**Background**

We rent out automation to warehouses that store goods in movable racks. We need a low, self-driving rack carrier: it drives under a rack, lifts it, carries it to a picker and can turn it on the way. Units move between customers, are loaded onto lorries by crane, get bumped, and are repaired at our depots. We will buy 1,500 a year.

**Goals**

- Carry 1000 kg, with the load's centre up to 50 mm from the middle of the carrier.
- Raise a rack's feet at least 30 mm clear of a level floor within 3 s.
- Let a rack keep its heading while the carrier turns beneath it, without limit. A full rack of 1.2 x 1.0 m must make a quarter turn in 3 s.
- Travel at 1.5 m/s loaded, and keep its grip over ramps and dips of 4%.
- Turn on the spot inside a 1.35 m circle.
- Run 8 h on a charge and recharge in 2 h.

**Constraints**

- Lowered, the carrier must fit 1150 mm long, 820 mm wide and 256 mm high. On a level floor it needs 20 mm of clearance underneath.
- The racks' undersides are 280 mm above the floor, with a flat field of 1030 x 770 mm. A code marks the middle of each underside, and more codes are stuck to the floor.
- Our docks charge at 48 V through two contacts 38 mm apart, 130 mm above the floor, at the carrier's rear.
- Own mass: 185 kg.
- Indoors, 5 to 40 °C, among people: ISO 3691-4 applies.
- It must be hoisted by a two-leg sling with nothing taken off.
- A worn drive wheel must come off from outside with hand tools.
- Build cost: 9,000 euros at this volume.

## Design

**What racks and floors ask**

The carrier is 256 mm high and the racks start at 280, so it has 24 mm to creep under and must rise at least 54 mm to free the feet by 30. I take a 60 mm stroke, to 316 mm.

With about 200 kg of its own, the loaded machine weighs 1200 kg. On a 4% ramp with 2% rolling resistance it needs 1200 x 9.81 x 0.06 = 706 N. Braking at 1 m/s² needs 1.2 kN, which at a friction of 0.4 takes 3 kN of weight on the driven wheels.

**Keeping weight on the drive wheels**

Two driven wheels in the middle and a pair of swivel casters at each end let it turn on the spot. Six supports on one stiff frame don't all touch a kinked floor. Sprung drive wheels are the usual cure, but the springs would have to press with 3 kN, loaded or empty. The empty machine weighs under 2 kN, so they would lift it off its casters.

I hinge the chassis instead, 55 mm behind the wheel axis. The lift stands on a steel carrier that bridges both halves: pinned to the front one 226 mm ahead of the axis, and propped on two swing links 274 mm behind it. By levers, the wheels get 41% of the payload, 4.0 kN, and each caster pair 29.5%.

At the foot of a 4% ramp the chassis folds 2.7 degrees: 2.3 for the slope and 0.4 for the hinge's offset. A limiter on each side lands on rubber at 4 degrees and on steel at about 4.7. Its spring, squeezed 14 mm at 20 N/mm, presses the drive wheels down when the machine is empty. The covers of the two halves stand 16 mm apart to allow the fold.

**Lifting 10.3 kN in a flat space**

Payload, lift frame and plate weigh about 1054 kg. Four trapezoidal screws, at an efficiency near 0.3, would need 10.3 kN x 30 mm/s / 0.3 = 1 kW. A scissor folded to 10 degrees would need 59 kN along the floor.

Four rockers with 80 mm arms do it better. They swing only 22 degrees either side of level, and push the lift frame up through four links. A cross shaft with two 30 mm cranks drives the front rockers by push rods, and tie rods take the rear ones along. Two 25 mm posts in bronze bushes guide the frame.

At mid-stroke the frame rises 33 mm per radian of crank, so the shaft needs 10.3 kN x 0.033 m = 340 N·m. A 750 W servo, a 100:1 planetary reducer rated 220 N·m and a 20:44 gear pair give 484 N·m; the rest is for friction. The cranks stop some 20 degrees before dead centre, where the raised load turns them with about a third of the mid-stroke torque, so the brake has an easy hold. The gear is a sector whose ends meet a welded block, which keeps a stalled drive's torque out of the cross shaft's hubs and keys.

The teeth carry 340 / 0.066 = 5.2 kN. At module 3 and 20 mm width that is about 270 MPa at the pinion's root, so both gears are case-hardened 16MnCr5. Rods and rockers are laser-cut S355. With the load off centre, a push rod carries up to 7.2 kN on a 16 x 12 mm bush: 38 MPa, where plugged bronze allows 100.

**Turning the rack, and seeing through it**

A geared slewing ring carries the plate and leaves the middle open for the camera that reads the rack's code. A second camera looks at the floor. Nothing on the plate is wired, so it turns without limit and needs no slip ring.

The full rack has 1000 x (1.2² + 1.0²) / 12 = 203 kg·m². The drive's 300 N·m brings it to 60 degrees/s in 0.7 s, and a quarter turn takes about 2.2 s. That asks 300 x 24 / 142 = 51 N·m at the pinion; the reducer is rated 60.

The plate is 15 mm 6061, about 27 kg. Steel of equal stiffness would be 10.4 mm thick and weigh twice as much.

**Wheel drives that come out sideways**

On the ramp each wheel needs 706 N x 0.09 m / 2 = 32 N·m. A 1 kW servo with 3.2 N·m and a 14:1 hub reducer gives about 42. At 3000 rpm the 180 mm wheel runs at 2.0 m/s. On a level floor a wheel bears up to about 2.9 kN, and the reducer's taper rollers take 7. Motor and reducer hang on one dowelled plate that bolts to the frame from outside.

**Two frames with 89 bosses**

The chassis halves carry 46 and 43 screw bosses for equipment and covers. On a welded tray each would be a part to place and weld. Gravity die casting in A356, ordered in the T6 temper, forms them with the floor, at a tool cost that 1,500 sets a year can bear. It asks for draft, 10 mm floors and low ribs that feed metal to the bosses.

Hinge and pivot pins sit in steel feet, placed by milled slots and screwed from the belly. No bore has to be cut between cast lugs.

**Covers at this volume**

One injection mould makes the ABS shells for both ends, and one makes both fascias, which are then drilled for their own switches. The wide decks are vacuum-formed, which needs only a cheap form. The front deck stays low so that the safety scanner can see over it.

**Power, stopping and cables**

A 48 V, 40 Ah LiFePO4 battery lies over the rear casters. It feeds two dual-axis servo drives through a fuse and a contactor. A separate safety controller reads scanner, bumpers, stop buttons, the wheels' safety encoders and the lift's lower switch. A second scanner at the rear would cost money and space, so reversing is held to 0.05 m/s, is allowed only with the lift down, and relies on the bumper. Cables that cross the hinge or rise with the lift are clamped at both ends of their free length.

**Building and repair**

The frames are joined first, then equipped. The lift is built on a bench, lowered in whole, and screwed down from below. Drive units, battery, harness, covers and wheels follow, and the plate comes last, with its two hoisting bushes pressed in. A wheel comes off after its cap and eight screws.

**Check against the brief**

- 1000 kg, 50 mm off centre: lift drive, rods and casters hold by calculation; the worst caster carries about 255 kg of its 300 at rest. Braking with a tall rack is to be tested; at 1 m/s² a load's centre 1 m up adds about 70 kg to each front caster, which overloads the worst one. We must ask how tall the racks are, and choose stronger casters or gentler braking to suit. The cast frames are to be tested at full load.
- Feet 30 mm clear in 3 s: met, 36 mm in about 2 s.
- Endless turning, quarter turn in 3 s: met by calculation, 2.2 s.
- 1.5 m/s: met, 2.0.
- 4% ramps: met, 2.7 degrees of fold out of 4. Dips of 4%: missed where both sides slope. The chassis would have to fold 5.4 degrees in reverse, when the casters swing forward (2.3 in front, 3.1 behind), but steel stops it at 4.7, and the drive wheels lose their weight. The limiters must let it fold past 5.4 before the rubber lands; the room for covers, linkage and cables has to be worked out for that. Grip on dusty floors is to be tested.
- 1.35 m circle: met, 1.19 m.
- 8 h: to be tested; the battery allows 240 W on average. Loaded travel at 1.5 m/s takes 235 N x 1.5 m/s = 353 W at the wheels alone, so the buyer must say how much of the day it fills. Recharge in 2 h: 40 Ah at 30 A is 1.3 h plus the taper, to be tested.
- 1150 x 820 x 256 mm: not shown. The drawn sizes equal the limits, so the tolerances must be worked out, and bumpers, skirts, hub caps and the lowered plate drawn in by them. Clearance of 20 mm: met, 25.
- Dock contacts: met, 38 mm apart and 130 high. Rack field: the plate fills all 1030 x 770 mm of it, and must be trimmed by the parking error, which is still to be worked out. Reading the codes is to be tested.
- 185 kg: missed. Frames with equipment 94, wheels and forks 11, carrier and linkage 42, lift frame 20, plate and ring 34 make 201 kg. The 16 kg too many must be sought in the cast frames and the steel carrier; if their strength or the casting of thinner floors forbids it, may the machine weigh 201?
- 5 to 40 °C: open. How hot motors, drives and battery get under the covers has to be calculated, then tested.
- ISO 3691-4: to be tested. In reverse, at 0.05 m/s, the bumper uses 3 + 2.5 + 1.3 = 6.8 of its 11 mm (to trip, in reaction, and in braking at only 1 m/s²). At 0.1 m/s it would use 3 + 5 + 5 = 13, even if the tyres don't slip; the price is that docking takes longer. The safety controller allows reversing only with the lift down, since a raised rack of 1.2 m stands 25 mm out past the bumper. The one exception is backing off a pressed front bumper, so that nobody stays trapped: a key must be held for it, and whoever holds it must watch the way behind. One switch reports the lift through the control board, which also asks for a stop if it stays on while the lift rises. A fault of that board can defeat both; whether that is safe enough for the standard has to be assessed. A turning rack's corners sweep a circle of 1.56 m, partly behind, where the scanner doesn't see: a second scanner or a safe turning speed is needed before release.
- Hoisting: to be tested. Two M12 eye bolts to DIN 580 may carry 240 kg each with the sling's legs at up to 45 degrees, and each carries about 100. Their thread is 20.5 mm long and the plate only 15 thick, so steel bushes with a 6 mm flange under the plate take it. M20 eye bolts would need 30 mm: their bushes would end 10 mm above the rear deck, and the plate comes 12 mm nearer to it when the fold is on its steel stops. The M12 bushes end 19 mm above it.
- Wheel from outside: met. But changing the battery means taking off the plate and the rear deck, and a drive unit needs the plate, both decks and its wheel arches off.
- 9,000 euros: not costed; suppliers' offers for 1,500 sets a year must settle it first. Cast bosses, laser-cut linkage, shared moulds and the single scanner serve it.

**Grounded until it folds far enough**

The model that follows has neither the wider fold nor the lower weight yet. The fold holds up its release, and so does the weight until it is down to 185 kg or the buyer accepts 201. So do the outer sizes and the plate until they are drawn in, the casters until they suit the racks' height, and the turning of racks until people behind are safe from it.

design.py (build123d, millimetres) builds the pieces and their assembly, and ends with product, the parts list, where each made piece names the folder of its shop programs. Its other words: bodies: what moves as one, the first standing still; joins: how the copies of a body hold; joints: a tree, each at 0 in the pose drawn; stops: copies that meet at the end of a range; loops: pins that close a linkage; couples: gears, screws, belts and cables; rolls: how it runs on the floor; springs: their two ends; cables: drawn only; order: each copy with the way it comes from, and how far; show: about six seconds of the product at work; along: threaded on before the wire is fixed; bends: pressed aside as the other moves; carries: the load of its use; yearly: how many are made in a year; spec: the ratings, loads, sizes and flows of such a product; drives: what moves each axis; tools: tool points with their payload. Part 1 of 5:

FILE: design.py
"""A low warehouse carrier for racks of 1000 kg: two drive wheels, a hinged chassis, a crank lift and a turning plate.

The nose points to -y. Pairs of sizes in the lift are (y, z).
"""
from functools import cache
from math import acos, asin, atan2, cos, degrees, dist, pi, radians, sin, sqrt, tan

from build123d import *


SIDES = (1, -1)  # left, right
FRONT, REAR = -1, 1
UP, DOWN = (0, 0, 1), (0, 0, -1)
CLEARANCE = {3: 3.4, 4: 4.5, 5: 5.5, 6: 6.6, 8: 9, 10: 11}
PITCH = {3: 0.5, 4: 0.7, 5: 0.8, 6: 1, 8: 1.25, 10: 1.5, 12: 1}
SUNK_HEAD = 2.24  # ISO 10642: head over thread diameter
LEAD_IN = 0.5

# Outlines in plan: half width, half length, radius of the bowed end, corner radius
PLATE_PLAN = (385, 515, 700, 150)
BUMPER_PLAN = (403, 575, 680, 116)
BODY_PLAN = (402, 563, 668, 115)
DECK_PLAN = (390, 545, 650, 103)
BOW_R = BODY_PLAN[2]
BOW_Y = BOW_R - BODY_PLAN[1]  # the centre of each end's bow lies this far into the other half

# Heights above the floor
BELLY_Z, SILL_Z, RAIL_Z, SHOULDER_Z, DECK_Z, HUMP_Z, TOP_Z = 25, 57, 76, 156, 165, 216, 256
SEAM = 0.5
SPLIT = 8  # each half's covers end this far from the middle, and would meet only 1 degree past the fold's steel stops

# Top plate
PLATE_T, PLATE_EDGE, PLATE_OPENING_D = 15, 1.5, 270
PLATE_Z = TOP_Z - PLATE_T
PLATE_BOLT_R, PLATE_BOLTS, PLATE_HOLE_D, PLATE_SINK = 196, 12, 22, 8
# Two DIN 580 eye bolts hoist the robot as it stands, with nothing taken off; it hangs within 6 degrees of level
HOIST_HOLES, HOIST_THREAD = [(215, 292), (-215, -292)], 12  # coarse, pitch 1.75; the 12 in PITCH is the switches' fine thread
HOIST_BUSH = (20, 30, 6)  # body, flange and its thickness; with the fold on its steel stops, it stays about 7 above the rear deck
SCREEN_Y, PLATE_WINDOW = 405, (122, 70)

# Orange shells
SHELL_WALL, SHELL_DRAFT, SHELL_LIP, SHELL_LEDGE = 4, 1.5, 2, 14
DECK_T = 3.5
REBATE_Z = DECK_Z - DECK_T
LEDGE_Z = REBATE_Z - SHELL_WALL
NOTCH_X, NOTCH_Z, CREASE_Z, SCOOP_Z, SCOOP_DEPTH, SCOOP_END = 313, 122, 137, 83, 2.4, 32
NOSE_X, NOSE_FLANK_X, NOSE_Z = 83, 120, 91
WINDOW, WINDOW_Z, WINDOW_Y, WINDOW_T, WINDOW_SEAT = (90, 44), 130, 558, 2, 4
WINDOW_DISH, WINDOW_FLAT, WINDOW_DISH_DEPTH = (86, 41), (72, 38), 0.7
RAIL_END_Y, SKIRT_END_Y, SKIRT_X = 258, 281, 410
FLARE_X = 407
SHELL_POSTS = [(s * x, y) for x, y in ((95, -516), (368, -380), (368, -190)) for s in SIDES]

# Decks
DECK_DRAFT, DECK_EDGE_R, MESA_INSET = 3, 8, 5
HUMP_PLAN = [(62, -382), (232, -258), (241, -172), (260, -146), (260, 60)]
FINGER_HOLES, FINGER_HOLE_D = [(s * 172, -352) for s in SIDES], 20  # the front deck is lifted off by these
SCANNER_Y, SCANNER_TOP, SCANNER_BAY, SCANNER_BAY_Y = -497, 208, (88, 78), -502
SCANNER_HEAD, SCANNER_LAMP, SCANNER_LAMP_D, SCANNER_COVER_T = (46, 34), (-22, -22), 8, 2
LIGHT_ANGLE, LIGHT_R, LENS, LENS_T = 21.3, DECK_PLAN[2] - SHELL_LIP - SEAM, (160, 30), 3
LIGHT_BAR, LIGHT_INSET = (120, 10, 4), 23
DECK_GAP, LINK_WAY, LIP_T, LIP_FOOT = 11, 62, 2, 4  # round the lift frame, and the rubber lip that keeps fingers from under it
FRONT_DECK_POSTS = [(s * x, y) for x, y in ((45, -325), (198, -215)) for s in SIDES]
REAR_DECK_POSTS = [(s * x, y) for x, y in ((232, 235), (115, 497)) for s in SIDES]
SCREEN, SCREEN_HOLES = (116, 64), [(x, y) for x in (-66, 66) for y in (-26, 26)]
TYRE_NOTCH = (70, 187)  # the rear deck's wall clears the tyre behind the arch
SHORT_POST, LONG_POST = 110, 160

# Fascias; angles are taken about the centre of the bow
FASCIA_R, FASCIA_WALL, FASCIA_TOP = 661.5, 3, 128
CUP_ANGLE, CUP_Z, CUP_MOUTH, CUP_FLOOR, CUP_DEPTH, STOP_HOLE_D = 20.6, 92, (80, 57), (54, 43), 20, 16.25
SOUNDER_AT, SOUNDER_HOLE_D = (26.1, 99), 12
KEYS, KEY_HOLE_D = [(a, z) for a in (-24.8, -20.5) for z in (99, 70)], 19.25
MAIN_SWITCH_AT, RELEASE_AT, SERVICE_AT = (-20.5, 99), SOUNDER_AT, (-17, 84)  # two key switches and the 48 V service socket
FASCIA_BOSS_X, FASCIA_BOSS_Y = 140, -526
BACKING, BACKING_ANGLES, BACKING_GAP = (11, 16), (-22.65, -1.5, 1.5), 1  # ribs that take a push on a cover

# Wheels and their arches
AXLE_Z = WHEEL_R = 90
TYRE_X, TYRE_W, TYRE_EDGE, TYRE_CROWN = 354, 48, 3, 0.3
HUB_R, HUB_BORE_D, HUB_WEB, HUB_RECESS_D, HUB_RIB = 82, 130, (28, 40), 120, (12, 2)
CAP_R, CAP_FACE_R, CAP_H, CAP_WALL, DIMPLE_R, DIMPLE_D, DIMPLES = 85, 68, 8, 2, 73, 7, 12
ARCH_R, ARCH_INNER_R, ARCH_X, ARCH_H, ARCH_WALL, ARCH_LIP_Z = 122, 95, 388.5, 21, 2.5, 14
ARCH_BOSS_Y, ARCH_BOSS_X = 107, 386
BOSS_D, BOSS_PILOT, BOSS_HEIGHTS = 7.5, 2.8, (72, 108)  # for 3.5 tapping screws
BRACKET_W, BRACKET_T, BRACKET_FOOT, BRACKET_HOLE, BRACKET_H = 26, 3, 27, 16, 60
BUMPER_Z, BUMPER_DEPTH, BUMPER_RIBS, BUMPER_FACE = (28, 55), 20, 3, 23
BUMPER_CHAMBER, BUMPER_TRAVEL, BUMPER_WALL = 3.8, 11, 2  # the chamber's depth behind the ribs, and the way that it gives
BUMPER_RAIL, BUMPER_BARB = (15, 4), 0.7  # the dovetail that the rubber clips onto
BUMPER_LEAD_D = 8  # the seat of its cable's grommet in the rim
BUMPER_SCREW_Z, BUMPER_NOSE_ANGLE, BUMPER_CORNER_ANGLE, BUMPER_SCREW_Y = 44, 3, 55, 330

# Frame castings
FLOOR_Z, RIM, CAST_DRAFT, CAST_STOCK, CAST_FILLET, RIB = 35, 8, 1.5, 3, 3, 18
PAD_Z, PAD_D, SPOT_D = 40, 16, 18
MAIN_END_Y, SUB_END_Y, BAY_Y, BAY_X = 92, 97, 97, 316
CASTER_X, CASTER_Y, CASTER_H, CASTER_BOLTS, CASTER_TRAIL, CASTER_WHEEL_R = 192, 390, 96, 38, 22, 37.5
POCKET_R, DOME_Z = 70, 108
CAMERA_OPENING_D, DRAIN_D, DRAINS = 80, 6.6, [(s * x, y) for x, y in ((300, -450), (190, -260)) for s in SIDES]
THREAD_L = {3: 8, 4: 9.5, 5: 9.5}  # in the bosses
BATTERY_GUIDE_X, BATTERY_GUIDE_Y, BATTERY_GUIDE_Z = (76, 94), [(290, 308), (464, 482)], 116
UPRIGHT_X, UPRIGHT_Y, UPRIGHT_W, UPRIGHT_Z, UPRIGHT_LEDGE_Z = 331, 78, 25, 138, 46
HINGE, TONGUE_X, TONGUE_REACH, SLOT_CUTTER_D = (55, SILL_Z), (114, 136), 25, 16
TONGUE_RISE = 4  # of its underside toward its root: over a crest, it swings down to the main frame's floor
# The carrier's feet stand so far apart that all casters stay down until the load is 240 off centre
PIVOT, SWING_FOOT, SWING_HEAD = (-226, SILL_Z), (274, SILL_Z), (274, 127)
# Each pin sits in a steel foot. A milled slot places the foot along y; across, it slides up to its bush before it is screwed down from the belly
PIN_D, PIN_HEAD, FOOT, FOOT_BOLT_Y, FOOT_THREAD_L, FOOT_PLAY = 20, (24, 2), (50, 32, 20), 17, 16, 0.2
FOOT_PAD_L, FOOT_PAD_Z, FOOT_SLOT, FOOT_HOLE_D, FOOT_SINK = 66, 45, FOOT[0] + 0.1, 10, (20, 5)
FOLD = 4  # degrees each way to the rubber pads; steel meets steel at 4.7
# The axle beam butts between two shoulders, and takes the wheels' bending across the hinge
BEAM, BEAM_Y, BEAM_Z, BEAM_X, BEAM_PLAY, BEAM_SEAT_X, BEAM_THREAD_L = (25, 20), 77, 80, 208, 0.1, 170, 17
BEAM_BOLTS = [(s * x, BEAM_Y) for s in SIDES for x in (180, 199)]
PEDESTAL_X, PEDESTAL_Z, GUSSET_T = (230, 290), 75, 22
# Ribs lead the carrier's load to casters and wheels, and a beam the limiters' into the tongues
LONG_RIB_Z, PIVOT_RIB_Y, SUB_BEAM_X, SUB_BEAM_Y, SUB_BEAM_Z = 60, (-324, -202), 300, (101, 119), 66
BAY_RIB_X, BAY_RIB_Z = (232, 288), 47  # a flat rib under each wheel motor
NOSE_RIB_Y, TAIL_RIB_Y = (-331, -319), (MAIN_END_Y - 17, MAIN_END_Y - 4)  # across the main frame
FEED_RIB_W, FEED_RIB_Z = 14, 38.5  # low ribs through which the risers feed the floors' bosses
SKIRT_END = (388, 264)  # the block in which a skirt meets the rim
# Cables are clamped on both sides of the hinge, and at both ends of the lift's loop
CLAMP, CLAMP_WINDOW, CLAMP_HOLES, CLAMP_THREAD_L, CLAMP_POST = (56, 16, 12), (38, 8), 23.5, 11, 60
HINGE_CLAMP_X, SUB_CLAMP_Y, SUB_CLAMP_Z, BRIDGE_CLAMP, LIFT_CLAMP = 76, 170, 62, (-68, 49), (-68, 190)
# The harness passes the lift's linkage in screwed clamps and clips: beside it, between the cheeks, and across its planes where nothing sweeps
TUNNEL_CLAMP_Y, TUNNEL_BOSS_Z, DOME_CLAMP_Y, HARNESS_POST = -267, 64, -350, 90
LOOP_D, LOOP_WALL, LOOP_W, LOOP_REACH = 20, 2, 12, 19  # a clip, and how far its loop lies from its screw
SIDE_CLIPS, SIDE_BOSS_Z, BEAM_CLIP_X = {"front": (261, -308), "rear": (261, -116)}, 44, 163
FEED_CLIP, CROSS_CLIP = (-165, 126, 72), (232, 284, 80)

# Fold limiters, one on each side, for 1150 N m together
LIMITER_X, LIMITER_Y, LIMITER_ROOT_Y, LIMITER_BOSS_Z, LIMITER_ARM_T, LIMITER_ARM_W = 260, 160, 44, 45, 20, 56
LIMITER_BOLTS, LIMITER_THREAD_L = [(s * 14, y) for s in SIDES for y in (55, 78)], 22
LIMITER_FOOT_D, LIMITER_SLEEVE_D, LIMITER_STEM_D, LIMITER_HOLE_D, LIMITER_GAP = 50, 44, 18, 26, 8.6
LIMITER_PAD_D, LIMITER_PAD_T, LIMITER_POCKET = 38, 6, (40, 4)
SPRING_D, SPRING_WIRE, SPRING_FITTED, SPRING_FREE, SPRING_COILS = 56, 5.5, 50, 64, 3.5

# Drive units; a servo frame is its square, pilot, bolt circle, screw and shaft
SERVO_80, SERVO_60 = (80, 70, 90, 6, 19), (60, 50, 70, 5, 14)
SERVO_KEYS = {19: (6, 6, 3.5), 14: (5, 5, 3)}
WHEEL_MOTOR_L, LIFT_MOTOR_L, TURN_MOTOR_L, SERVO_FLANGE, SERVO_PLUG, SERVO_PLUG_W = 140, 125, 105, 10, 12, 18
SERVO_PLUGS, WHEEL_PLUGS = {"power": -35, "encoder": -65}, {"power": -25, "encoder": -47, "speed": -69}
WHEEL_RATIO, LIFT_RATIO, TURN_RATIO = 14, 100, 50
DRIVE_PLATE_T, DRIVE_PLATE_SIZE, DRIVE_BOLT_RISE, DRIVE_PLATE_SINK, DOWEL_D, DOWEL_DEPTH = 20, (182, 120), 28, 10.5, 8, 12
HUB_PILOT_D, HUB_FLANGE_R, HUB_NECK, HUB_NOSE = 94, 56, 30, 53
WHEEL_FLANGE_D, WHEEL_BOLT_R, WHEEL_BOLTS = 63, 25, 8  # ISO 9409-1-50

# Lift; its planes from the middle outward are cheek, crank, rods, rocker and link
STROKE = 60
CHEEK_X, CHEEK_T, CRANK_X, CRANK_T, ROD_X, ROD_T, ROCKER_X, ROCKER_T, LINK_X, SWING_X = 134, 12, 148, 20, 170, 12, 184, 20, 206, 148
ROD_ROOM = 14  # from a pin's collar to its clip: the thickest plate to EN 10029 goes in
ROCKER_Z, LIFT_ARM = 88, 80
# Angles are from the lift arm. Raised, and with the fold on its steel stops, tie rods and rockers stay about 5 off the wheel motors
PUSH_ARM, PUSH_ANGLE, TIE_ARM, TIE_ANGLE = 76, 67, 78, 91
LIFT_PIN_Y, LINK_L, PUSH_ROD_L, THROW = 150, 138, 138, 30
CRANK = (-237, 118)
CRANK_HUB_R = 27
# The gear is a sector, whose ends meet a welded block some 20 degrees before each dead centre: the drive's stall torque passes no hub
CRANK_STOP, CRANK_STOP_REACH, CRANK_STOP_ANGLE, CRANK_STOP_GAP, RELIEF_R, RELIEF_CORNER = 20, 59, 158, 0.3, 45, 4
AXLE_D, LINK_PIN_D, EYE_R, BIG_EYE_R, ROCKER_HUB_R, COLLAR_D = 30, 16, 15, 18, 30, 42
ROCKER_HUB_D, ROCKER_SEAT_D, ROCKER_HUB_L, COLLAR_SPOT, WELD_GAP = 48, 44, 45, (46, 1.5), 0.2
BUSH_OD = {16: 20, 20: 23, 30: 34}  # ISO 4379 and ISO 3547
BUSH_FLANGE, FLANGED_BUSH_L, CLIP = {20: (30, 1.5), 30: (42, 2)}, {20: 10, 30: 14}, (12, 23, 1.3)
PRESS, RUN = 0.04, 0.04
PLAY, GUIDE_PLAY = 0.3, 0.06
BEARING = (30, 62, 25)  # sealed spherical roller bearing 22206; the gear's one bears 10 kN at rated load, and 19 kN at the drive's limit
# Each boss's lip stops the shaft one way, with a little float between them
BEARING_BOSS_D, BEARING_SEAT_D, BEARING_LIP, BEARING_FLOAT = 74, BEARING[1] + 0.03, 4, 0.4  # G7
LIFT_MODULE, LIFT_PINION_Z, CRANK_GEAR_Z, MESH_ANGLE, BACKLASH = 3, 20, 44, -14.5, 0.2
LIFT_REDUCER_L, LIFT_FLANGE, LIFT_PILOT_D, LIFT_BOLT_R, LIFT_OUTPUT_D, OUTPUT_D = 106, (100, 12), 80, 57.5, 32, 20
LIFT_PINION_X, LIFT_PINION_W = 139, 29
GEAR_GUARD_GAP, GEAR_GUARD_WALL, GEAR_GUARD_EARS, GEAR_GUARD_EAR = 2, 2, [(-150, 158), (-165, 47)], (12, 3)
GEAR_GUARD_WAIST, GEAR_GUARD_WAIST_R = (-136, 154), 24  # clears the push rod's pin
CRANK_KEY, LIFT_KEY, OUTPUT_KEY = (8, 7, 4), (10, 8, 5), (6, 6, 3.5)  # DIN 6885: width, height, depth in the shaft
WASHER_D, WASHER_T = 38, 4
BRIDGE_Z, BRIDGE_W, CHEEK_TOP = 150, 116, 168
TUBE, TUBE_WALL, FRONT_TUBE, REAR_TUBE = (40, 20), 2, (-290, 102), (266, 82)
GUIDE_X, GUIDE_D, GUIDE_BUSH_D, GUIDE_L, GUIDE_FLANGE, GUIDE_BOLT_R = 102, 25, 33, 56, (58, 8), 23
GUIDE_COLLAR, GUIDE_SEAT_D, GUIDE_SEAT_L, GUIDE_BOSS_D, GUIDE_BOSS_Z = (32, 6), GUIDE_D + 0.05, 40, 44, 224
# The lower edge of the front rocker's lift arm, at this angle from its middle line, passes each switch a little before the stroke ends
SWITCH_ARM, SWITCH_EDGE, SWITCH_LEAD, SWITCH_HOLE_D, SENSE_GAP = 46, 31.5, 5, 12.5, 2

# Lift frame and plate drive
LIFT_FOOT_Z, LIFT_Z, LIFT_FLOOR, LIFT_BOSS_Z, SEAT_Z, GUARD_Z, GUARD_R, GUARD_WALL = 180.5, 182, 6, 196, 213, 236, 226, 6
SEAT_R, RING_BOLT_R, RING_BOLTS, RACE_R, RING_H, RING_SINK = (156, 182), 169, 12, 182, 24, 9
# A pilot centres the ring on its pinion. Two dowels let the plate on one way only: a hole places it, and a slot clocks it
RING_PILOT_WALL, PLATE_DOWELS, PLATE_DOWEL_IN, DOWEL_SLOT_L = 5, (15, 165), 8, 11
LINK_BOSS_W, LINK_BOSS_Z, LINK_SEAT_D = 38, 218, LINK_PIN_D + 0.01  # a lighter press than in steel
TURN_MODULE, RING_Z, TURN_PINION_Z = 3, 142, 24
TURN_PILOT_D, TURN_BOLT_R, TURN_INPUT, TURN_GUARD_R = 60, 35, (50, 38), 50
HOME_ANGLE, HOME_FLAG, HOME_THREAD_L = 128, 4.4, 14  # a screw's head under the geared ring is the home switch's flag
APERTURE, COVER_R, COVER_T, COVER_Z, COVER_BOLT = 156, 152, 2.5, 237, 101
PANE, PANE_T = 170, 3

# Equipment, each by its middle and half the spacing of its screws
DRIVE_AT, DRIVE_HOLES = (298, -215), (40, 72)
COMPUTER_AT, COMPUTER, COMPUTER_HOLES = (0, -398), (100, 92), (58, 35)
SAFETY_AT, SAFETY, SAFETY_HOLES = (-316, -370), (64, 100, 56), 56
CONTROL_AT, CONTROL_BOARD, TRAY, TRAY_HOLES, TRAY_T, STANDOFF_L = (0, -400), (160, 100), (276, 112), (130, 18), 2, 8
POWER_AT, POWER_BOARD, POWER_Z, BOARD_T, BOARD_MARGIN = (304, 255), (90, 120), 45, 1.6, 5
# Plugs on the boards: middle, and the turn of the row of pins
CONTROL_PLUGS = {
    "supply": (56, 41, 0), "left drive": (32, 41, 0), "battery": (-22, 41, 0), "charge coil": (-38, 41, 0), "right drive": (-58, 41, 0),
    "lift low": (-73, 28, 90), "lift high": (-73, 15, 90), "plate home": (-73, 2, 90), "safety": (-73, -18, 90),
    "key 3": (-58, -41, 0), "key 4": (-46, -41, 0), "right light": (-32, -41, 0), "left light": (40, -41, 0), "sounder": (58, -41, 0), "computer": (73, -18, 90)}
POWER_PLUGS = {"battery": (-26, 51, 0), "service": (-3, 51, 0), "main switch": (22, 51, 0), "control": (-6, -50, 0)}
BATTERY_Y, BATTERY, BATTERY_KEEL, BATTERY_HOLES = 386, (476, 152, 92), (216, 70), (250, 17)
BATTERY_PANEL, BATTERY_PORTS = 10, {"+": (-62, 68), "-": (-62, 48), "charge +": (-46, 68), "charge -": (-46, 48), "auxiliary": (-30, 68), "bus": (-30, 48)}
CONTACTORS, CONTACTOR_HOLES, CONTACTOR_POLES, CONTACTOR_H, STUD_H = [(-315, 210), (-316, 385)], 30, 12, 64, 34
FUSE_AT, CHARGE_FUSE_AT, BUSBAR_AT, HOLDER_HOLES = (-315, 262), (-325, 298), (0, 143), 38
FUSE_STUDS, BUSBAR = [(s * 18, 0) for s in SIDES], (64, 40, 34)
SHUNT_AT, SHUNT, SHUNT_HOLES = (0, 258), (120, 50, 26), 68
SHUNT_FUSE_AT, SHUNT_FUSE, SHUNT_FUSE_HOLES = (12, 198), (20, 36, 18), 16
SPEAKER_AT, SPEAKER_HOLES, ANTENNA_AT = (325, -375), 32, (112, -436)
SHELF_Z, SHELF_T, SHELF_Y, SHELF_LEG, SHELF_FOOT = 110, 2.5, (-541, -466), 46, 26
SHELF_HOLES = [(s * 62, y) for s in SIDES for y in (-532, -480)]
SCANNER_HOLES, EYE_CAMERA_HOLES = [(s * 22, SCANNER_Y + s * 22) for s in SIDES], [(s * 22, -536) for s in SIDES]
CAMERA_SHELF_Z, CAMERA_LEG, CAMERA_EAR = 108, 44, 33
CAMERA_FEET = [(s * 60, y) for s in SIDES for y in (-24, 24)]
STOP_L, BUTTON_L, KEY_SWITCH_L, SERVICE_L, SOUNDER_L, PROXIMITY_L = 21, 30, 34, 24, 14, 62
CONTACT_X, CONTACT_D, CHARGE_BLOCK, CHARGE_Y, SHELF_THREAD_L = 19, 22, (80, 22, 38), 546, 11
CHARGE_THREAD_L = 10  # the block's screw holes end well short of the live contacts' seats


# ---- Sizes worked out from those above

def polar(r, angle, centre=(0, 0)):
    return (centre[0] + r * cos(radians(angle)), centre[1] + r * sin(radians(angle)))


def circle_of(r, count, start=0, centre=(0, 0)):
    return [polar(r, start + 360 * k / count, centre) for k in range(count)]


def corners(centre, half):
    return [(centre[0] + a * half[0], centre[1] + b * half[1]) for a in SIDES for b in SIDES]


def heading(a, b):
    return degrees(atan2(b[1] - a[1], b[0] - a[0]))


def lean(height, angle=CAST_DRAFT):
    return height * tan(radians(angle))


def mate_angle(turn, teeth, mate_teeth, line):
    """How a gear must stand to mesh with one that is turned by turn; line points from that one to it."""
    return line + 180 + 180 / mate_teeth - (turn - line) * teeth / mate_teeth


SWING = degrees(asin(STROKE / 2 / LIFT_ARM))
ROCKER_TURN = 180 + SWING
ROCKERS = [(end * LIFT_PIN_Y + LIFT_ARM * cos(radians(SWING)), ROCKER_Z) for end in (FRONT, REAR)]
LIFT_TIPS = [polar(LIFT_ARM, ROCKER_TURN, at) for at in ROCKERS]
LIFT_PINS = [(y, z + LINK_L) for y, z in LIFT_TIPS]
TIE_PINS = [polar(TIE_ARM, ROCKER_TURN - TIE_ANGLE, at) for at in ROCKERS]
PUSH_PIN = polar(PUSH_ARM, ROCKER_TURN - PUSH_ANGLE, ROCKERS[0])
PUSH_PIN_UP = polar(PUSH_ARM, 180 - SWING - PUSH_ANGLE, ROCKERS[0])
CRANK_TURN, CRANK_TURN_UP = (heading(CRANK, pin) + degrees(acos((dist(CRANK, pin) ** 2 + THROW ** 2 - PUSH_ROD_L ** 2) / (2 * dist(CRANK, pin) * THROW))) for pin in (PUSH_PIN, PUSH_PIN_UP))
CRANK_PIN = polar(THROW, CRANK_TURN, CRANK)
KEY_TURN = CRANK_TURN - 180
CRANK_STOP_AT = polar(CRANK_STOP_REACH, CRANK_STOP_ANGLE, CRANK)
LIFT_DRIVE = polar(LIFT_MODULE * (LIFT_PINION_Z + CRANK_GEAR_Z) / 2, MESH_ANGLE, CRANK)
LIFT_PINION_TURN = mate_angle(KEY_TURN, CRANK_GEAR_Z, LIFT_PINION_Z, MESH_ANGLE)
LIFT_SWITCHES = [polar(SWITCH_ARM, 180 + SWITCH_EDGE + way * (SWING - SWITCH_LEAD), ROCKERS[0]) for way in SIDES]  # low, high
TURN_DRIVE = (0, TURN_MODULE * (RING_Z + TURN_PINION_Z) / 2)
TURN_PINION_TURN = mate_angle(0, RING_Z, TURN_PINION_Z, 90)
RING_FOOT_Z = PLATE_Z - RING_H
GUIDE_TOP = BRIDGE_Z + CHEEK_T + GUIDE_FLANGE[1]
GUIDE_END_Z = GUIDE_TOP - GUIDE_L - STROKE
HOME_AT = polar(PLATE_BOLT_R, HOME_ANGLE)
FOOT_Z = SILL_Z - FOOT[1] / 2
LIMITERS = [(s * LIMITER_X, LIMITER_Y) for s in SIDES]
BEAM_TOP = BEAM_Z + BEAM[1]
DRIVE_BOLTS = corners((0, 0), (UPRIGHT_Y, DRIVE_BOLT_RISE))
CASTERS = [(s * CASTER_X, end * CASTER_Y) for end in (FRONT, REAR) for s in SIDES]
CONTROL_HOLES = [(k * (CONTROL_BOARD[0] / 2 - BOARD_MARGIN), s * (CONTROL_BOARD[1] / 2 - BOARD_MARGIN)) for k in (-1, 0, 1) for s in SIDES]
POWER_HOLES = corners((0, 0), [v / 2 - BOARD_MARGIN for v in POWER_BOARD])
HUMP_UNDER = HUMP_Z - DECK_T
BRIDGE_CLAMPS = [(BRIDGE_CLAMP[0], end * BRIDGE_CLAMP[1]) for end in (FRONT, REAR)]
SIDE_POSTS = [(s * x, y) for x, y in SIDE_CLIPS.values() for s in SIDES]
BEAM_CLIPS = [(s * BEAM_CLIP_X, BEAM_Y) for s in SIDES]
SUB_CLIPS = [FEED_CLIP, *((s * CROSS_CLIP[0], *CROSS_CLIP[1:]) for s in SIDES)]


def corner_centre(shape):
    half_w, half_l, bow, corner = shape
    return (half_w - corner, sqrt((bow - corner) ** 2 - (half_w - corner) ** 2) - (bow - half_l))


def turned(points, end):
    """Points of the nose, as they lie at that end."""
    return [(-end * x, -end * y) for x, y in points]


def caster_bolts(end):
    return [p for s in SIDES for p in corners((s * CASTER_X, end * CASTER_Y), (CASTER_BOLTS, CASTER_BOLTS))]


def bracket_feet(end):
    return turned([(s * x, y) for x, y in ((FASCIA_BOSS_X, FASCIA_BOSS_Y + BRACKET_HOLE), (ARCH_BOSS_X - BRACKET_HOLE, -ARCH_BOSS_Y)) for s in SIDES], end)


def limiter_bolts():
    return [(x + u, y) for x, _ in LIMITERS for u, y in LIMITER_BOLTS]


def clamp_bolts(*clamps):
    return [(x + s * CLAMP_HOLES, y) for x, y in clamps for s in SIDES]


def hinge_clamps(y):
    return [(s * HINGE_CLAMP_X, y) for s in SIDES]


def dome_clamp_bolts():
    return [(s * CASTER_X, DOME_CLAMP_Y + e * CLAMP_HOLES) for s in SIDES for e in SIDES]


def pin_feet(end):
    """A frame's feet: x of the face that the pin enters, the way that it goes in, and its axis. The hinge's outer feet come first, then its inner ones."""
    gap, t = BUSH_FLANGE[PIN_D][1] + FOOT_PLAY, FOOT[2]
    rows = [(TONGUE_X[1] + gap + t, -1, HINGE), (TONGUE_X[0] - gap, -1, HINGE), (CHEEK_X - gap - t, 1, PIVOT)] if end == FRONT else [(SWING_X + ROD_T + gap + t, -1, SWING_FOOT)]
    return [(s * x, s * way, at) for x, way, at in rows for s in SIDES]


def foot_bolts(end):
    return [(x + way * FOOT[2] / 2, y + e * FOOT_BOLT_Y) for x, way, (y, z) in pin_feet(end) for e in SIDES]


def frame_bosses(end):
    """Bosses on a frame's floor: x, y, height of the machined top, thread."""
    rows = [(turned(SHELL_POSTS, end), LEDGE_Z - SHORT_POST, 5), (bracket_feet(end), SILL_Z, 5), (turned(SHELF_HOLES, end), PAD_Z, 5)]
    if end == FRONT:
        rows += [(FRONT_DECK_POSTS[:2], HUMP_UNDER - SHORT_POST, 5), (FRONT_DECK_POSTS[2:], HUMP_UNDER - LONG_POST, 5), (CAMERA_FEET, PAD_Z, 5),
                 (corners(COMPUTER_AT, COMPUTER_HOLES), PAD_Z, 4), ([(SPEAKER_AT[0], SPEAKER_AT[1] + s * SPEAKER_HOLES) for s in SIDES], PAD_Z, 4),
                 ([p for s in SIDES for p in corners((s * DRIVE_AT[0], DRIVE_AT[1]), DRIVE_HOLES)], PAD_Z, 4),
                 ([(SAFETY_AT[0], SAFETY_AT[1] + s * SAFETY_HOLES) for s in SIDES], PAD_Z, 4),
                 (clamp_bolts(*hinge_clamps(TUNNEL_CLAMP_Y)), TUNNEL_BOSS_Z, 5), (SIDE_POSTS, SIDE_BOSS_Z, 5)]
    else:
        rows += [(REAR_DECK_POSTS, HUMP_UNDER - LONG_POST, 5), ([(POWER_AT[0] + x, POWER_AT[1] + y) for x, y in POWER_HOLES], POWER_Z, 3),
                 ([(x + s * CONTACTOR_HOLES, y) for x, y in CONTACTORS for s in SIDES], PAD_Z, 4),
                 ([(x + s * HOLDER_HOLES, y) for x, y in (FUSE_AT, CHARGE_FUSE_AT, BUSBAR_AT) for s in SIDES], PAD_Z, 4),
                 ([(SHUNT_AT[0] + s * SHUNT_HOLES, SHUNT_AT[1]) for s in SIDES], PAD_Z, 4), (clamp_bolts(*hinge_clamps(SUB_CLAMP_Y)), SUB_CLAMP_Z, 5),
                 ([(SHUNT_FUSE_AT[0] + s * SHUNT_FUSE_HOLES, SHUNT_FUSE_AT[1]) for s in SIDES], PAD_Z, 4), *(([(x, y)], z, 5) for x, y, z in SUB_CLIPS)]
    return [(x, y, top, thread) for points, top, thread in rows for x, y in points]


# ---- Places

def xyz(vector):
    return [round(v, 4) + 0 for v in vector]


def on(point, way=UP, across=None):
    """A place whose z points along way."""
    return Location(Plane(point, x_dir=across, z_dir=way))


def side(s, x, at, turn=0):
    """A place on side s whose z points outward, at (y, z), with its x turned from +y toward +z."""
    return on((s * x, *at), (s, 0, 0), (0, *polar(1, turn)))


def flat(s, x, thickness, at=(0, 0), turn=0):
    """The same for a flat piece that lies the same way round on both sides."""
    return side(1, x if s > 0 else -x - thickness, at, turn)


def half(end):
    return Rot(0, 0, 0 if end == FRONT else 180)


def on_bow(angle, z, r):
    """A place on the nose whose z points out of it, with its y upright."""
    s, c = sin(radians(angle)), cos(radians(angle))
    return on((r * s, BOW_Y - r * c, z), (s, -c, 0), (c, s, 0))


def about_bow(angle, r, z=0):
    """An upright place on the nose whose y points inward."""
    return Pos(0, BOW_Y, z) * Rot(0, 0, angle) * Pos(0, -r)


RIM_INSET = BUMPER_DEPTH + lean(SILL_Z - BUMPER_SCREW_Z)


def bumper_screws():
    """Seats on the outer face of the nose's bumper rail, with z pointing outward."""
    inset, (x, y), z = RIM_INSET - BUMPER_RAIL[1], corner_centre(BUMPER_PLAN), BUMPER_SCREW_Z
    u, v = polar(1, BUMPER_CORNER_ANGLE)
    r = BUMPER_PLAN[3] - inset
    return [place for s in SIDES for place in (on_bow(s * BUMPER_NOSE_ANGLE, z, BUMPER_PLAN[2] - inset), on((s * (x + r * u), -y - r * v, z), (s * u, -v, 0)),
                                               on((s * (BUMPER_PLAN[0] - inset), -BUMPER_SCREW_Y, z), (s, 0, 0)))]


def bumper_lead():
    """Where the bumper's cable enters the rim, with z pointing inward."""
    return on((0, RIM_INSET - BUMPER_PLAN[1], BUMPER_SCREW_Z), (0, 1, 0))


def foot_places(end):
    """With z along the pin, and y upright."""
    return [on((x, *at), (way, 0, 0), (0, way, 0)) for x, way, at in pin_feet(end)]


# ---- Sketches and features that many pieces share

def plan(shape, inset=0, z=0):
    """Straight sides, bowed ends and round corners."""
    half_w, half_l, bow, corner = (v - inset for v in shape)
    centre = corner_centre(shape)
    bend = heading((0, half_l - bow), centre)
    with BuildSketch(Plane.XY.offset(z)) as sketch:
        with BuildLine():
            for start in (0, 180):
                way = polar(1, start)[0]
                CenterArc((0, way * (half_l - bow)), bow, start + bend, 180 - 2 * bend)
                CenterArc((way * centre[0], way * centre[1]), corner, start, bend)
                CenterArc((-way * centre[0], way * centre[1]), corner, start + 180 - bend, bend)
                Line((way * half_w, -centre[1]), (way * half_w, centre[1]))
        make_face()
    return sketch.sketch


def skin(*rows):
    """A solid through outlines in plan; each row is (outline, inset, z)."""
    return Solid.make_loft([plan(*row).wire() for row in rows], ruled=True)


def mirrored(points):
    return [*points, *((-x, y) for x, y in reversed(points))]


def outline(points, radius=0, plane=Plane.XY):
    """A polygon with round corners."""
    with BuildSketch(plane) as sketch:
        with BuildLine():
            FilletPolyline(*points, radius=radius, close=True) if radius else Polyline(*points, close=True)
        make_face()
    return sketch.sketch


def wrapped(*circles):
    """The outline of a band round circles (x, y, r), counter-clockwise; a negative radius makes a hollow."""
    pairs = list(zip(circles, circles[1:] + circles[:1]))
    normals = [heading(a, b) - degrees(acos((a[2] - b[2]) / dist(a[:2], b[:2]))) for a, b in pairs]
    with BuildSketch() as sketch:
        with BuildLine():
            for k, (a, b) in enumerate(pairs):
                Line(polar(a[2], normals[k], a), polar(b[2], normals[k], b))
                sweep = (normals[k] - normals[k - 1]) % 360 - (360 if a[2] < 0 else 0)
                ThreePointArc(*(polar(a[2], normals[k - 1] + f * sweep, a) for f in (0, 0.5, 1)))
        make_face()
    return sketch.sketch


def rod(d, z0, z1, at=(0, 0)):
    return Solid.make_cylinder(d / 2, abs(z1 - z0), Plane((*at, min(z0, z1))))


def spigot(d, z0, z1):
    """A shaft end or pilot, with its lead-in at z1."""
    return rod(d, z0, z1 - LEAD_IN).fuse(Solid.make_cone(d / 2, d / 2 - LEAD_IN, LEAD_IN, Plane.XY.offset(z1 - LEAD_IN)))


def slab(size, z0, z1, radius=3, at=(0, 0)):
    """A box with round upright edges."""
    return Solid.extrude(Face(rounded_wire(size, radius, Pos(*at, z0))), (0, 0, z1 - z0))


def block(x, y, z):
    """A box between pairs of coordinates."""
    return Solid.make_box(*(abs(b - a) for a, b in (x, y, z)), Plane((min(x), min(y), min(z))))


def rounded_wire(size, radius, place):
    with BuildSketch() as sketch:
        RectangleRounded(*size, radius)
    return sketch.wire().moved(place)


def drafted(x, y, start, end, radius=3, draft=CAST_DRAFT):
    """A block that narrows from height start, where x and y are its sides, to height end, where its corners have that radius."""
    base = rounded_wire((abs(x[1] - x[0]), abs(y[1] - y[0])), radius + lean(abs(end - start), draft), Pos())
    return Solid.extrude_taper(Face(base), (0, 0, abs(end - start)), draft).moved(on((sum(x) / 2, sum(y) / 2, start), UP if end > start else DOWN, (1, 0, 0)))


def footed(solid, floor=FLOOR_Z, flared=False):
    """A rib or boss that reaches 1 into a floor, with a fillet or a flare round its foot."""
    sole = solid.faces().sort_by(Axis.Z)[0].outer_wire().offset_2d(CAST_FILLET + 0.3)
    joined = solid.fuse(Solid.extrude(Face(sole), (0, 0, floor - sole.center().Z)))
    ledge = next(face for face in joined.faces() if face.inner_wires())
    foot = ledge.inner_wires()[0].edges()
    return joined.chamfer(CAST_FILLET, None, foot) if flared else joined.fillet(CAST_FILLET, foot)


def blunted(solid, end):
    """A core with the edges of its lowest (0) or highest (-1) face rounded."""
    return solid.fillet(CAST_FILLET, solid.faces().filter_by(Plane.XY).sort_by(Axis.Z)[end].edges())


def mound(x, y, top, radius=3):
    """A drafted block on a casting's floor."""
    return footed(drafted(x, y, FLOOR_Z - 1, top, radius))


def pad(x, y, top):
    """The same with a flared foot, where the floor's bending doesn't pass through it."""
    return footed(drafted(x, y, FLOOR_Z - 1, top), flared=True)


def stump(at, d, top, foot=FLOOR_Z - 1, draft=CAST_DRAFT):
    """A drafted round boss; d is its size at the foot."""
    return Solid.make_cone(d / 2, d / 2 - lean(top - foot, draft), top - foot, Plane((*at, foot)))


def turn_profile(points):
    """Adds a round body about z, from its (radius, z) corners."""
    revolve(outline(points, plane=Plane.XZ), Axis.Z)


@cache
def hole(d, depth, sink=0, counterbore=None, blind=False):
    """A hole down from z = 0, with a countersink's diameter or a counterbore's (diameter, depth); a blind one ends in the drill's point."""
    r = d / 2
    mouth = [(sink / 2, 0), (r, r - sink / 2)] if sink else [(r, 0)]
    if counterbore:
        mouth = [(counterbore[0] / 2, 0), (counterbore[0] / 2, -counterbore[1]), (r, -counterbore[1])]
    return Solid.revolve(outline([(0, 0), *mouth, (r, -depth), (0, -depth - 0.6 * r * blind)], plane=Plane.XZ).face(), 360, Axis.Z)


@cache
def tapped(thread, depth):
    """A blind tapped hole, drilled three pitches deeper than its thread."""
    core, bottom = (thread - PITCH[thread]) / 2, -depth - 3 * PITCH[thread]
    section = [(0, 0), (thread / 2, 0), (thread / 2, -depth), (core, -depth), (core, bottom), (0, bottom - 0.6 * core)]
    return Solid.revolve(outline(section, plane=Plane.XZ).face(), 360, Axis.Z)


def drill(places, d, depth, **mouth):
    add([hole(d, depth, **mouth).moved(place) for place in places], mode=Mode.SUBTRACT)


def fitted_bore(places, d, depth, **more):
    """A bore that takes a pin, bush or pilot, with its lead-in."""
    drill(places, d, depth, sink=d + 2 * LEAD_IN, **more)


def tap(places, thread, depth):
    add([tapped(thread, depth).moved(place) for place in places], mode=Mode.SUBTRACT)


def at_height(points, z, way=UP):
    return [on((*p, z), way) for p in points]


def gear_outline(module, teeth):
    """Involute teeth of 20 degrees, the first one on +x."""
    pitch_r = module * teeth / 2
    base, tip, root = pitch_r * cos(radians(20)), pitch_r + module, pitch_r - 1.25 * module
    involute = lambda r: tan(acos(min(base / r, 1))) - acos(min(base / r, 1))
    width = lambda r: degrees((pi * module / 2 - BACKLASH / 2) / (2 * pitch_r) + involute(pitch_r) - involute(r))
    low, fillet = max(base, root + 0.3 * module), root + (0.1 + 0.7 / teeth) * module  # a hob leaves the roots of small gears fuller
    flank = [low + (tip - low) * f for f in (0, 0.12, 0.3, 0.6, 1)]
    edges = []
    for k in range(teeth):
        a, step = 360 * k / teeth, 360 / teeth
        for way in SIDES:
            edges.append(Edge.make_spline([Vector(polar(r, a + way * width(r))) for r in flank]))
        edges.append(Edge.make_three_point_arc(polar(tip, a - width(tip)), polar(tip, a), polar(tip, a + width(tip))))
        gap = step / 2 - width(low)
        edges.append(Edge.make_spline([Vector(polar(r, a + step / 2 + f * gap)) for f, r in ((-1, low), (-0.75, fillet), (0, root), (0.75, fillet), (1, low))]))
    return Face(Wire(edges))


def keyway_reach(d, key):
    return d / 2 + key[1] - key[2] + PLAY


def keyway(d, key, z):
    """Cuts a hub's keyway on +x."""
    add(block((0, keyway_reach(d, key)), (-key[0] / 2, key[0] / 2), z), mode=Mode.SUBTRACT)


# ---- Covers

def shell_inset(z):
    return lean(z - SILL_Z, SHELL_DRAFT)


def nose_block(inset, top):
    """Where the nose stands up through the chamfer."""
    with BuildPart() as part:
        add(skin((BODY_PLAN, inset + shell_inset(CREASE_Z), CREASE_Z), (BODY_PLAN, inset + shell_inset(top), top)))
        flank = NOSE_FLANK_X - inset
        extrude(outline(mirrored([(flank, CREASE_Z), (flank - 1, SHOULDER_Z - inset), (NOSE_X - inset, top)]), plane=Plane.XZ.offset(500)), 100, dir=(0, -1, 0), mode=Mode.INTERSECT)
    return part.part


def flare(s, inset):
    """The shell's foot swells toward the wheel."""
    sections = []
    for y, knee, top in ((-RAIL_END_Y + inset, 70, 76), (-ARCH_INNER_R, 80, 94)):
        wall = BODY_PLAN[0] - shell_inset(top) - inset
        points = [(wall - 2, SILL_Z), (FLARE_X - inset, SILL_Z), (FLARE_X - inset - shell_inset(knee), knee - inset / 3), (wall - 2, top + 3 - inset / 3)]
        sections.append(Wire.make_polygon([(s * x, y + lean(z - SILL_Z), z) for x, z in points]))
    return Solid.make_loft(sections, ruled=True)


@cache
def deck_outline(inset):
    """The rebate in the shells, with its tab into the nose."""
    with BuildSketch() as sketch:
        add(plan(DECK_PLAN, SHELL_LIP + inset))
        add(outline(mirrored([(NOSE_X + 22 - inset, -530), (NOSE_X - 5 - inset, -551 + inset), (NOSE_X / 3, -555 + inset)])))
    return sketch.sketch


@cache
def shell_outside():
    with BuildPart() as part:
        add(skin((BODY_PLAN, 0, SILL_Z), (BODY_PLAN, shell_inset(SHOULDER_Z), SHOULDER_Z), (DECK_PLAN, 0, DECK_Z)))
        add([nose_block(0, DECK_Z), *(flare(s, 0) for s in SIDES)])
        extrude(outline([(-600, SILL_Z), (-80, SILL_Z), (-90, DECK_Z + 1), (-600, DECK_Z + 1)], plane=Plane.YZ), 450, both=True, mode=Mode.INTERSECT)
        extrude(Pos(0, 0, REBATE_Z) * deck_outline(0), 2 * DECK_T, dir=UP, mode=Mode.SUBTRACT)
        drill(at_height(SHELL_POSTS, REBATE_Z), CLEARANCE[5], SHELL_WALL, sink=5 * SUNK_HEAD)
    return part.part


@cache
def shell_room():
    knee = SHOULDER_Z - 1.5
    with BuildPart() as part:
        add(skin((BODY_PLAN, SHELL_WALL, SILL_Z), (BODY_PLAN, SHELL_WALL + shell_inset(knee), knee), (DECK_PLAN, -2, LEDGE_Z)))
        add([nose_block(SHELL_WALL, LEDGE_Z), *(flare(s, SHELL_WALL) for s in SIDES)])
    return part.part


def scoop_section(angle, depth):
    """The shell falls back toward the fascia below its crease."""
    points = [(1, CREASE_Z + 4), (-depth, NOTCH_Z + 3), (-depth, SCOOP_Z + 4), (1, SCOOP_Z - 2)]
    return Wire.make_polygon([on_bow(angle, z, BOW_R - shell_inset(z) + out).position for out, z in points])


@cache
def make_shell():
    notch_angle, nose_angle = (degrees(asin(x / BOW_R)) for x in (NOTCH_X, NOSE_FLANK_X))
    with BuildPart() as part:
        add(shell_outside())
        add(shell_room(), mode=Mode.SUBTRACT)
        with BuildSketch(Plane.XY.offset(LEDGE_Z)):
            add(plan(DECK_PLAN, SHELL_LIP + SHELL_LEDGE))
            with Locations(SHELL_POSTS):
                Circle(12, mode=Mode.SUBTRACT)
        extrude(amount=SHELL_WALL, mode=Mode.SUBTRACT)
        # Notch for the fascia, round the nose
        for s in SIDES:
            notch = [(0, SILL_Z - 1), (NOTCH_X + 1, SILL_Z - 1), (NOTCH_X, NOTCH_Z), (NOSE_FLANK_X, NOTCH_Z), (NOSE_X, NOSE_Z), (0, NOSE_Z)]
            extrude(outline([(s * x, z) for x, z in notch], plane=Plane.XZ.offset(450)), 150, dir=(0, -1, 0), mode=Mode.SUBTRACT)
            bevel = Solid.revolve(Face(scoop_section(s * nose_angle, SCOOP_DEPTH)), notch_angle - nose_angle - 1, Axis((0, BOW_Y, 0), (0, 0, s)))
            add(bevel, mode=Mode.SUBTRACT)
            add(Solid.make_loft([scoop_section(s * (notch_angle - 1), SCOOP_DEPTH), scoop_section(s * SCOOP_END, 0.3)], ruled=True), mode=Mode.SUBTRACT)
        # The lower edge steps over the frame's rail and runs round the wheel arch
        with BuildSketch(Plane.YZ):
            add(outline([(-600, SILL_Z), (0, SILL_Z), (0, SILL_Z + SEAM), (-RAIL_END_Y + 1, SILL_Z + SEAM), (-RAIL_END_Y + 2 * SEAM - 0.5, RAIL_Z), (-600, RAIL_Z)]))
            with Locations((0, AXLE_Z)):
                Circle(ARCH_R + 2)
            add(outline([(0, SILL_Z), (0, AXLE_Z + 4), (-ARCH_R - 2, AXLE_Z + 4), (-ARCH_R - 3, SILL_Z)]))
        extrude(amount=450, both=True, mode=Mode.SUBTRACT)
        # Seat for the window
        seat = on((0, -WINDOW_Y, WINDOW_Z), (0, -1, 0), (1, 0, 0))
        for less, start, end in ((-0.2, 6, 0), (WINDOW_SEAT, 1, -8)):
            add(drafted(*((less - v / 2, v / 2 - less) for v in WINDOW), start, end, 5 - less / 2, 2).moved(seat), mode=Mode.SUBTRACT)
    return part.part


def make_window():
    with BuildPart() as part:
        with BuildSketch():
            RectangleRounded(WINDOW[0] - SEAM, WINDOW[1] - SEAM, 5)
        extrude(amount=WINDOW_T)
        # A bevelled border falls to the flat that the camera looks through
        for size, z in ((WINDOW_DISH, WINDOW_T), (WINDOW_FLAT, WINDOW_T - WINDOW_DISH_DEPTH)):
            with BuildSketch(Plane.XY.offset(z)):
                RectangleRounded(*size, 3)
        loft(ruled=True, mode=Mode.SUBTRACT)
    return part.part

def make_scanner_cover():
    """Closes the deck's bay round the scanner's head, whose axis is the origin."""
    with BuildPart() as part:
        with BuildSketch():
            with Locations((0, SCANNER_BAY_Y - SCANNER_Y)):
                RectangleRounded(*(v - 2 * SEAM for v in SCANNER_BAY), 5 - SEAM)
            Circle(SCANNER_HEAD[0] / 2 + PLAY, mode=Mode.SUBTRACT)
            with Locations(SCANNER_LAMP):
                Circle(SCANNER_LAMP_D / 2 + PLAY, mode=Mode.SUBTRACT)
        extrude(amount=SCANNER_COVER_T)
    return part.part


def lift_outline(grow=0):
    """The lift frame in plan: round the ring, and out round its pinion."""
    ring, tail, blend = GUARD_R + grow, TURN_GUARD_R + grow, 30 - grow
    a, b, y = ring + blend, tail + blend, TURN_DRIVE[1]
    along = (a * a - b * b + y * y) / (2 * y)
    centre = (sqrt(a * a - along * along), along)
    first, second = heading((0, 0), centre), heading(TURN_DRIVE, centre)
    with BuildSketch() as sketch:
        with BuildLine():
            CenterArc((0, 0), ring, 180 - first, 180 + 2 * first)
            CenterArc(TURN_DRIVE, tail, second, 180 - 2 * second)
            CenterArc(centre, blend, 180 + second, first - second)
            CenterArc((-centre[0], along), blend, -first, first - second)
        make_face()
    return sketch.sketch


def lift_opening(grow=0):
    """The way through both decks for the lift frame and its links."""
    with BuildSketch() as sketch:
        add(lift_outline(DECK_GAP + grow))
        with Locations([(0, y) for y, z in LIFT_PINS]):
            RectangleRounded(2 * (LINK_X + ROD_T + 10 + grow), LINK_WAY + 2 * grow, 8 + grow)
    return sketch.sketch


def guard_lip(end):
    """A soft lip on a deck's opening; it reaches up to the raised lift frame, and gives way to the plate when the chassis folds."""
    with BuildPart() as part:
        for grow, low, high in ((0, HUMP_UNDER, GUARD_Z), (LIP_FOOT, HUMP_Z, HUMP_Z + LIP_T)):
            with BuildSketch(Plane.XY.offset(low)):
                add(lift_opening(grow))
                add(lift_opening(-LIP_T), mode=Mode.SUBTRACT)
                with Locations((0, end * (SPLIT + LIP_T + 200))):
                    Rectangle(600, 400, mode=Mode.INTERSECT)
            extrude(amount=high - low, dir=UP)
    return part.part


def raised(base, less):
    """A drafted rise of the deck with a round top edge; less is 0 outside, and the sheet's thickness underneath."""
    with BuildPart() as part:
        with BuildSketch(Plane.XY.offset(REBATE_Z - 1)):
            add(base)
            if less:
                offset(amount=-less)
        extrude(amount=HUMP_Z - less - REBATE_Z + 1, dir=UP, taper=DECK_DRAFT)
        fillet(part.edges().group_by(Axis.Z)[-1], DECK_EDGE_R - less)
    return part.part


@cache
def deck_form(end, less):
    """The solid that a deck's sheet covers."""
    with BuildPart() as part:
        add(block((-420, 420), (-580, 580), (REBATE_Z - 10, DECK_Z - less)))
        if end == FRONT:
            add(raised(outline(mirrored(HUMP_PLAN), 20), less))
            with BuildSketch(Plane.YZ):
                with Locations((0, AXLE_Z)):
                    Circle(ARCH_R - less)
                split(bisect_by=Plane.XZ.offset(-REBATE_Z + 1), keep=Keep.BOTTOM)
            extrude(amount=420, both=True)
        else:
            add(raised(plan(DECK_PLAN, SHELL_LIP + MESA_INSET), less))
    return part.part


def lens_outline(grow=0, beyond=0):
    """A status light's lens, from the middle of its outer edge; grown and run on beyond that edge, it is the deck's notch."""
    with BuildSketch() as sketch:
        with Locations((0, LIGHT_R)):
            Circle(LIGHT_R + beyond)
            Circle(LIGHT_R - LENS[1] - grow, mode=Mode.SUBTRACT)
        Rectangle(LENS[0] + 2 * grow, 4 * LENS[1], mode=Mode.INTERSECT)
        fillet(sketch.vertices(), 4)
    return sketch.sketch


def light_notches():
    return [about_bow(s * LIGHT_ANGLE, LIGHT_R) * lens_outline(SEAM, 8) for s in SIDES]


def make_light_lens():
    with BuildPart() as part:
        extrude(lens_outline(), LENS_T, dir=UP)
    return part.part


def deck_trim(end):
    """A deck's outline in plan."""
    with BuildSketch() as sketch:
        add(half(end) * deck_outline(SEAM))
        with Locations((0, end * (SPLIT + 300))):
            Rectangle(900, 600, mode=Mode.INTERSECT)
        add(lift_opening(), mode=Mode.SUBTRACT)
    return sketch.sketch


@cache
def make_front_deck():
    with BuildPart() as part:
        add(deck_form(FRONT, 0))
        add(deck_form(FRONT, DECK_T), mode=Mode.SUBTRACT)
        with BuildSketch(Plane.XY.offset(REBATE_Z)):
            add(deck_trim(FRONT))
            with Locations((0, SCANNER_BAY_Y)):
                RectangleRounded(*SCANNER_BAY, 5, mode=Mode.SUBTRACT)
            with Locations(FINGER_HOLES):
                Circle(FINGER_HOLE_D / 2, mode=Mode.SUBTRACT)
            add(light_notches(), mode=Mode.SUBTRACT)
        extrude(amount=HUMP_Z, dir=UP, mode=Mode.INTERSECT)
        drill(at_height(FRONT_DECK_POSTS, HUMP_Z), CLEARANCE[6], DECK_T)
    return part.part


@cache
def make_rear_deck():
    with BuildPart() as part:
        add(deck_form(REAR, 0))
        add(deck_form(REAR, DECK_T), mode=Mode.SUBTRACT)
        with BuildSketch(Plane.XY.offset(REBATE_Z)):
            add(deck_trim(REAR))
            with Locations((0, SCREEN_Y)):
                RectangleRounded(SCREEN[0] + 1, SCREEN[1] + 1, 4, mode=Mode.SUBTRACT)
        extrude(amount=HUMP_Z, dir=UP, mode=Mode.INTERSECT)
        add(block((-420, 420), (0, TYRE_NOTCH[0]), (SHOULDER_Z, TYRE_NOTCH[1])), mode=Mode.SUBTRACT)
        drill(at_height(REAR_DECK_POSTS, HUMP_Z), CLEARANCE[6], DECK_T)
        drill(at_height([(x, SCREEN_Y + y) for x, y in SCREEN_HOLES], HUMP_Z), CLEARANCE[3], DECK_T)
    return part.part


def cup(grow):
    """The stop button's recess, or with grow its back."""
    sizes = [[f + (m - f) * share + 2 * grow for f, m in zip(CUP_FLOOR, CUP_MOUTH)] for share in (-grow / CUP_DEPTH, 1.1)]
    wires = []
    for (w, h), r in zip(sizes, (FASCIA_R - CUP_DEPTH - grow, FASCIA_R + 0.1 * CUP_DEPTH)):
        wires.append(rounded_wire((w, h), h / 2 - 1, on_bow(CUP_ANGLE, CUP_Z, r)))
    return Solid.make_loft(wires, ruled=True)


def fascia_bosses():
    return [on((s * FASCIA_BOSS_X, FASCIA_BOSS_Y, z), (0, 1, 0)) for s in SIDES for z in BOSS_HEIGHTS]


def screw_boss(length):
    return Solid.make_cone(BOSS_D / 2 + lean(length, 1), BOSS_D / 2, length, Plane.XY.offset(-length))


def screw_pilot(depth):
    return Solid.make_cone(BOSS_PILOT / 2 - lean(depth, 0.5), BOSS_PILOT / 2, depth, Plane.XY.offset(-depth))


def bow_cylinder(r):
    return Solid.make_cylinder(r, 2 * TOP_Z, Plane((0, BOW_Y, -TOP_Z)))


@cache
def fascia_moulding():
    with BuildPart() as part:
        add(bow_cylinder(FASCIA_R))
        add(bow_cylinder(FASCIA_R - FASCIA_WALL), mode=Mode.SUBTRACT)
        add([cup(FASCIA_WALL), *(screw_boss(14).moved(place) for place in fascia_bosses())])
        add(bow_cylinder(FASCIA_R), mode=Mode.INTERSECT)
        edge = [(NOTCH_X - 1.5, SILL_Z + SEAM), (NOTCH_X - 1.5, FASCIA_TOP), (NOSE_FLANK_X - 4, FASCIA_TOP), (NOSE_X - 5, NOSE_Z + 6)]
        extrude(outline(mirrored(edge), 6, Plane.XZ.offset(440)), 150, dir=(0, -1, 0), mode=Mode.INTERSECT)
        add([cup(0), *(screw_pilot(12.5).moved(place) for place in fascia_bosses())], mode=Mode.SUBTRACT)
    return part.part


def fascia_holes(end):
    """Place and diameter of each hole that is drilled after moulding."""
    stop = (on_bow(CUP_ANGLE, CUP_Z, FASCIA_R - CUP_DEPTH), STOP_HOLE_D)
    rest = [*((at, KEY_HOLE_D) for at in KEYS), (SOUNDER_AT, SOUNDER_HOLE_D)] if end == FRONT else [(at, KEY_HOLE_D) for at in (MAIN_SWITCH_AT, RELEASE_AT, SERVICE_AT)]
    return [stop, *((on_bow(*at, FASCIA_R), d) for at, d in rest)]


def fascia(end):
    with BuildPart() as part:
        add(fascia_moulding())
        for place, d in fascia_holes(end):
            drill([place], d, FASCIA_WALL + 1)
    return part.part


def make_front_fascia():
    return fascia(FRONT)


def make_rear_fascia():
    return fascia(REAR)


def arch_ring(less):
    """The arch's section turned about the wheel; less is 0 outside, and the wall inside."""
    inner, outer, h = ARCH_INNER_R + less, ARCH_R - less, ARCH_H - less
    with BuildPart() as part:
        turn_profile([(inner, 0), (outer, 0), (outer - 0.3, 9 - less / 2), (ARCH_INNER_R + 5 - less / 4, h), (inner + 0.6, h)])
    return part.part


def arch_bosses(hand):
    return [on((hand * ARCH_BOSS_Y, z - AXLE_Z, ARCH_BOSS_X - ARCH_X), DOWN) for z in BOSS_HEIGHTS]


def arch_limits(hand):
    """A drafted solid that ends an arch at the middle, on the sill, and at the belly between skirt and tyre."""
    heights = (ARCH_BOSS_X - ARCH_X, ARCH_H + 1)
    with BuildPart() as part:
        for reach, foot in ((2 * ARCH_R, SILL_Z + SEAM), (BAY_Y - 2, BELLY_Z + 2)):
            add(drafted((hand * SPLIT, hand * reach), (foot - AXLE_Z, 2 * ARCH_R), *heights, 1))
    return part.part


def arch(hand):
    """Half of a wheel arch about the wheel's axis; hand -1 lies to the left as seen from outside."""
    with BuildPart() as part:
        add(arch_ring(0))
        add(arch_ring(ARCH_WALL), mode=Mode.SUBTRACT)
        with BuildSketch():
            Circle(ARCH_INNER_R + 2 * ARCH_WALL)  # the inner lip stops short of the tyre
        extrude(amount=ARCH_LIP_Z, mode=Mode.SUBTRACT)
        add([screw_boss(ARCH_H).moved(place) - (block((-200, 200), (-200, 200), (5, 30)) - arch_ring(ARCH_WALL / 2)) for place in arch_bosses(hand)])
        add(arch_limits(hand), mode=Mode.INTERSECT)
        add([screw_pilot(13).moved(place) for place in arch_bosses(hand)], mode=Mode.SUBTRACT)
    return part.part


def make_left_arch():
    return arch(-1)


def make_right_arch():
    return arch(1)


def cap_body(less):
    with BuildPart() as part:
        turn_profile([(0, 0), (CAP_R - less, 0), (CAP_R - less - 0.1, 2.5 - less * 0.8), (CAP_FACE_R - less / 6, CAP_H - less), (0, CAP_H - less)])
    return part.part


def cap_dimples():
    return [Solid.make_cone(DIMPLE_D / 2, DIMPLE_D / 2 + 0.3, CAP_H, Plane((*p, CAP_WALL))) for p in circle_of(DIMPLE_R, DIMPLES)]


def make_hub_cap():
    with BuildPart() as part:
        add(cap_body(0))
        add(cap_body(CAP_WALL), mode=Mode.SUBTRACT)
        add([Solid.make_cone(DIMPLE_D / 2 + 1.4, DIMPLE_D / 2 + 1.6, CAP_H, Plane((*p, 0))) & cap_body(CAP_WALL / 2) for p in circle_of(DIMPLE_R, DIMPLES)])
        add(cap_dimples(), mode=Mode.SUBTRACT)
        drill(at_height(circle_of(DIMPLE_R, 4), CAP_WALL), CLEARANCE[3], CAP_WALL)  # every third dimple holds a screw
    return part.part
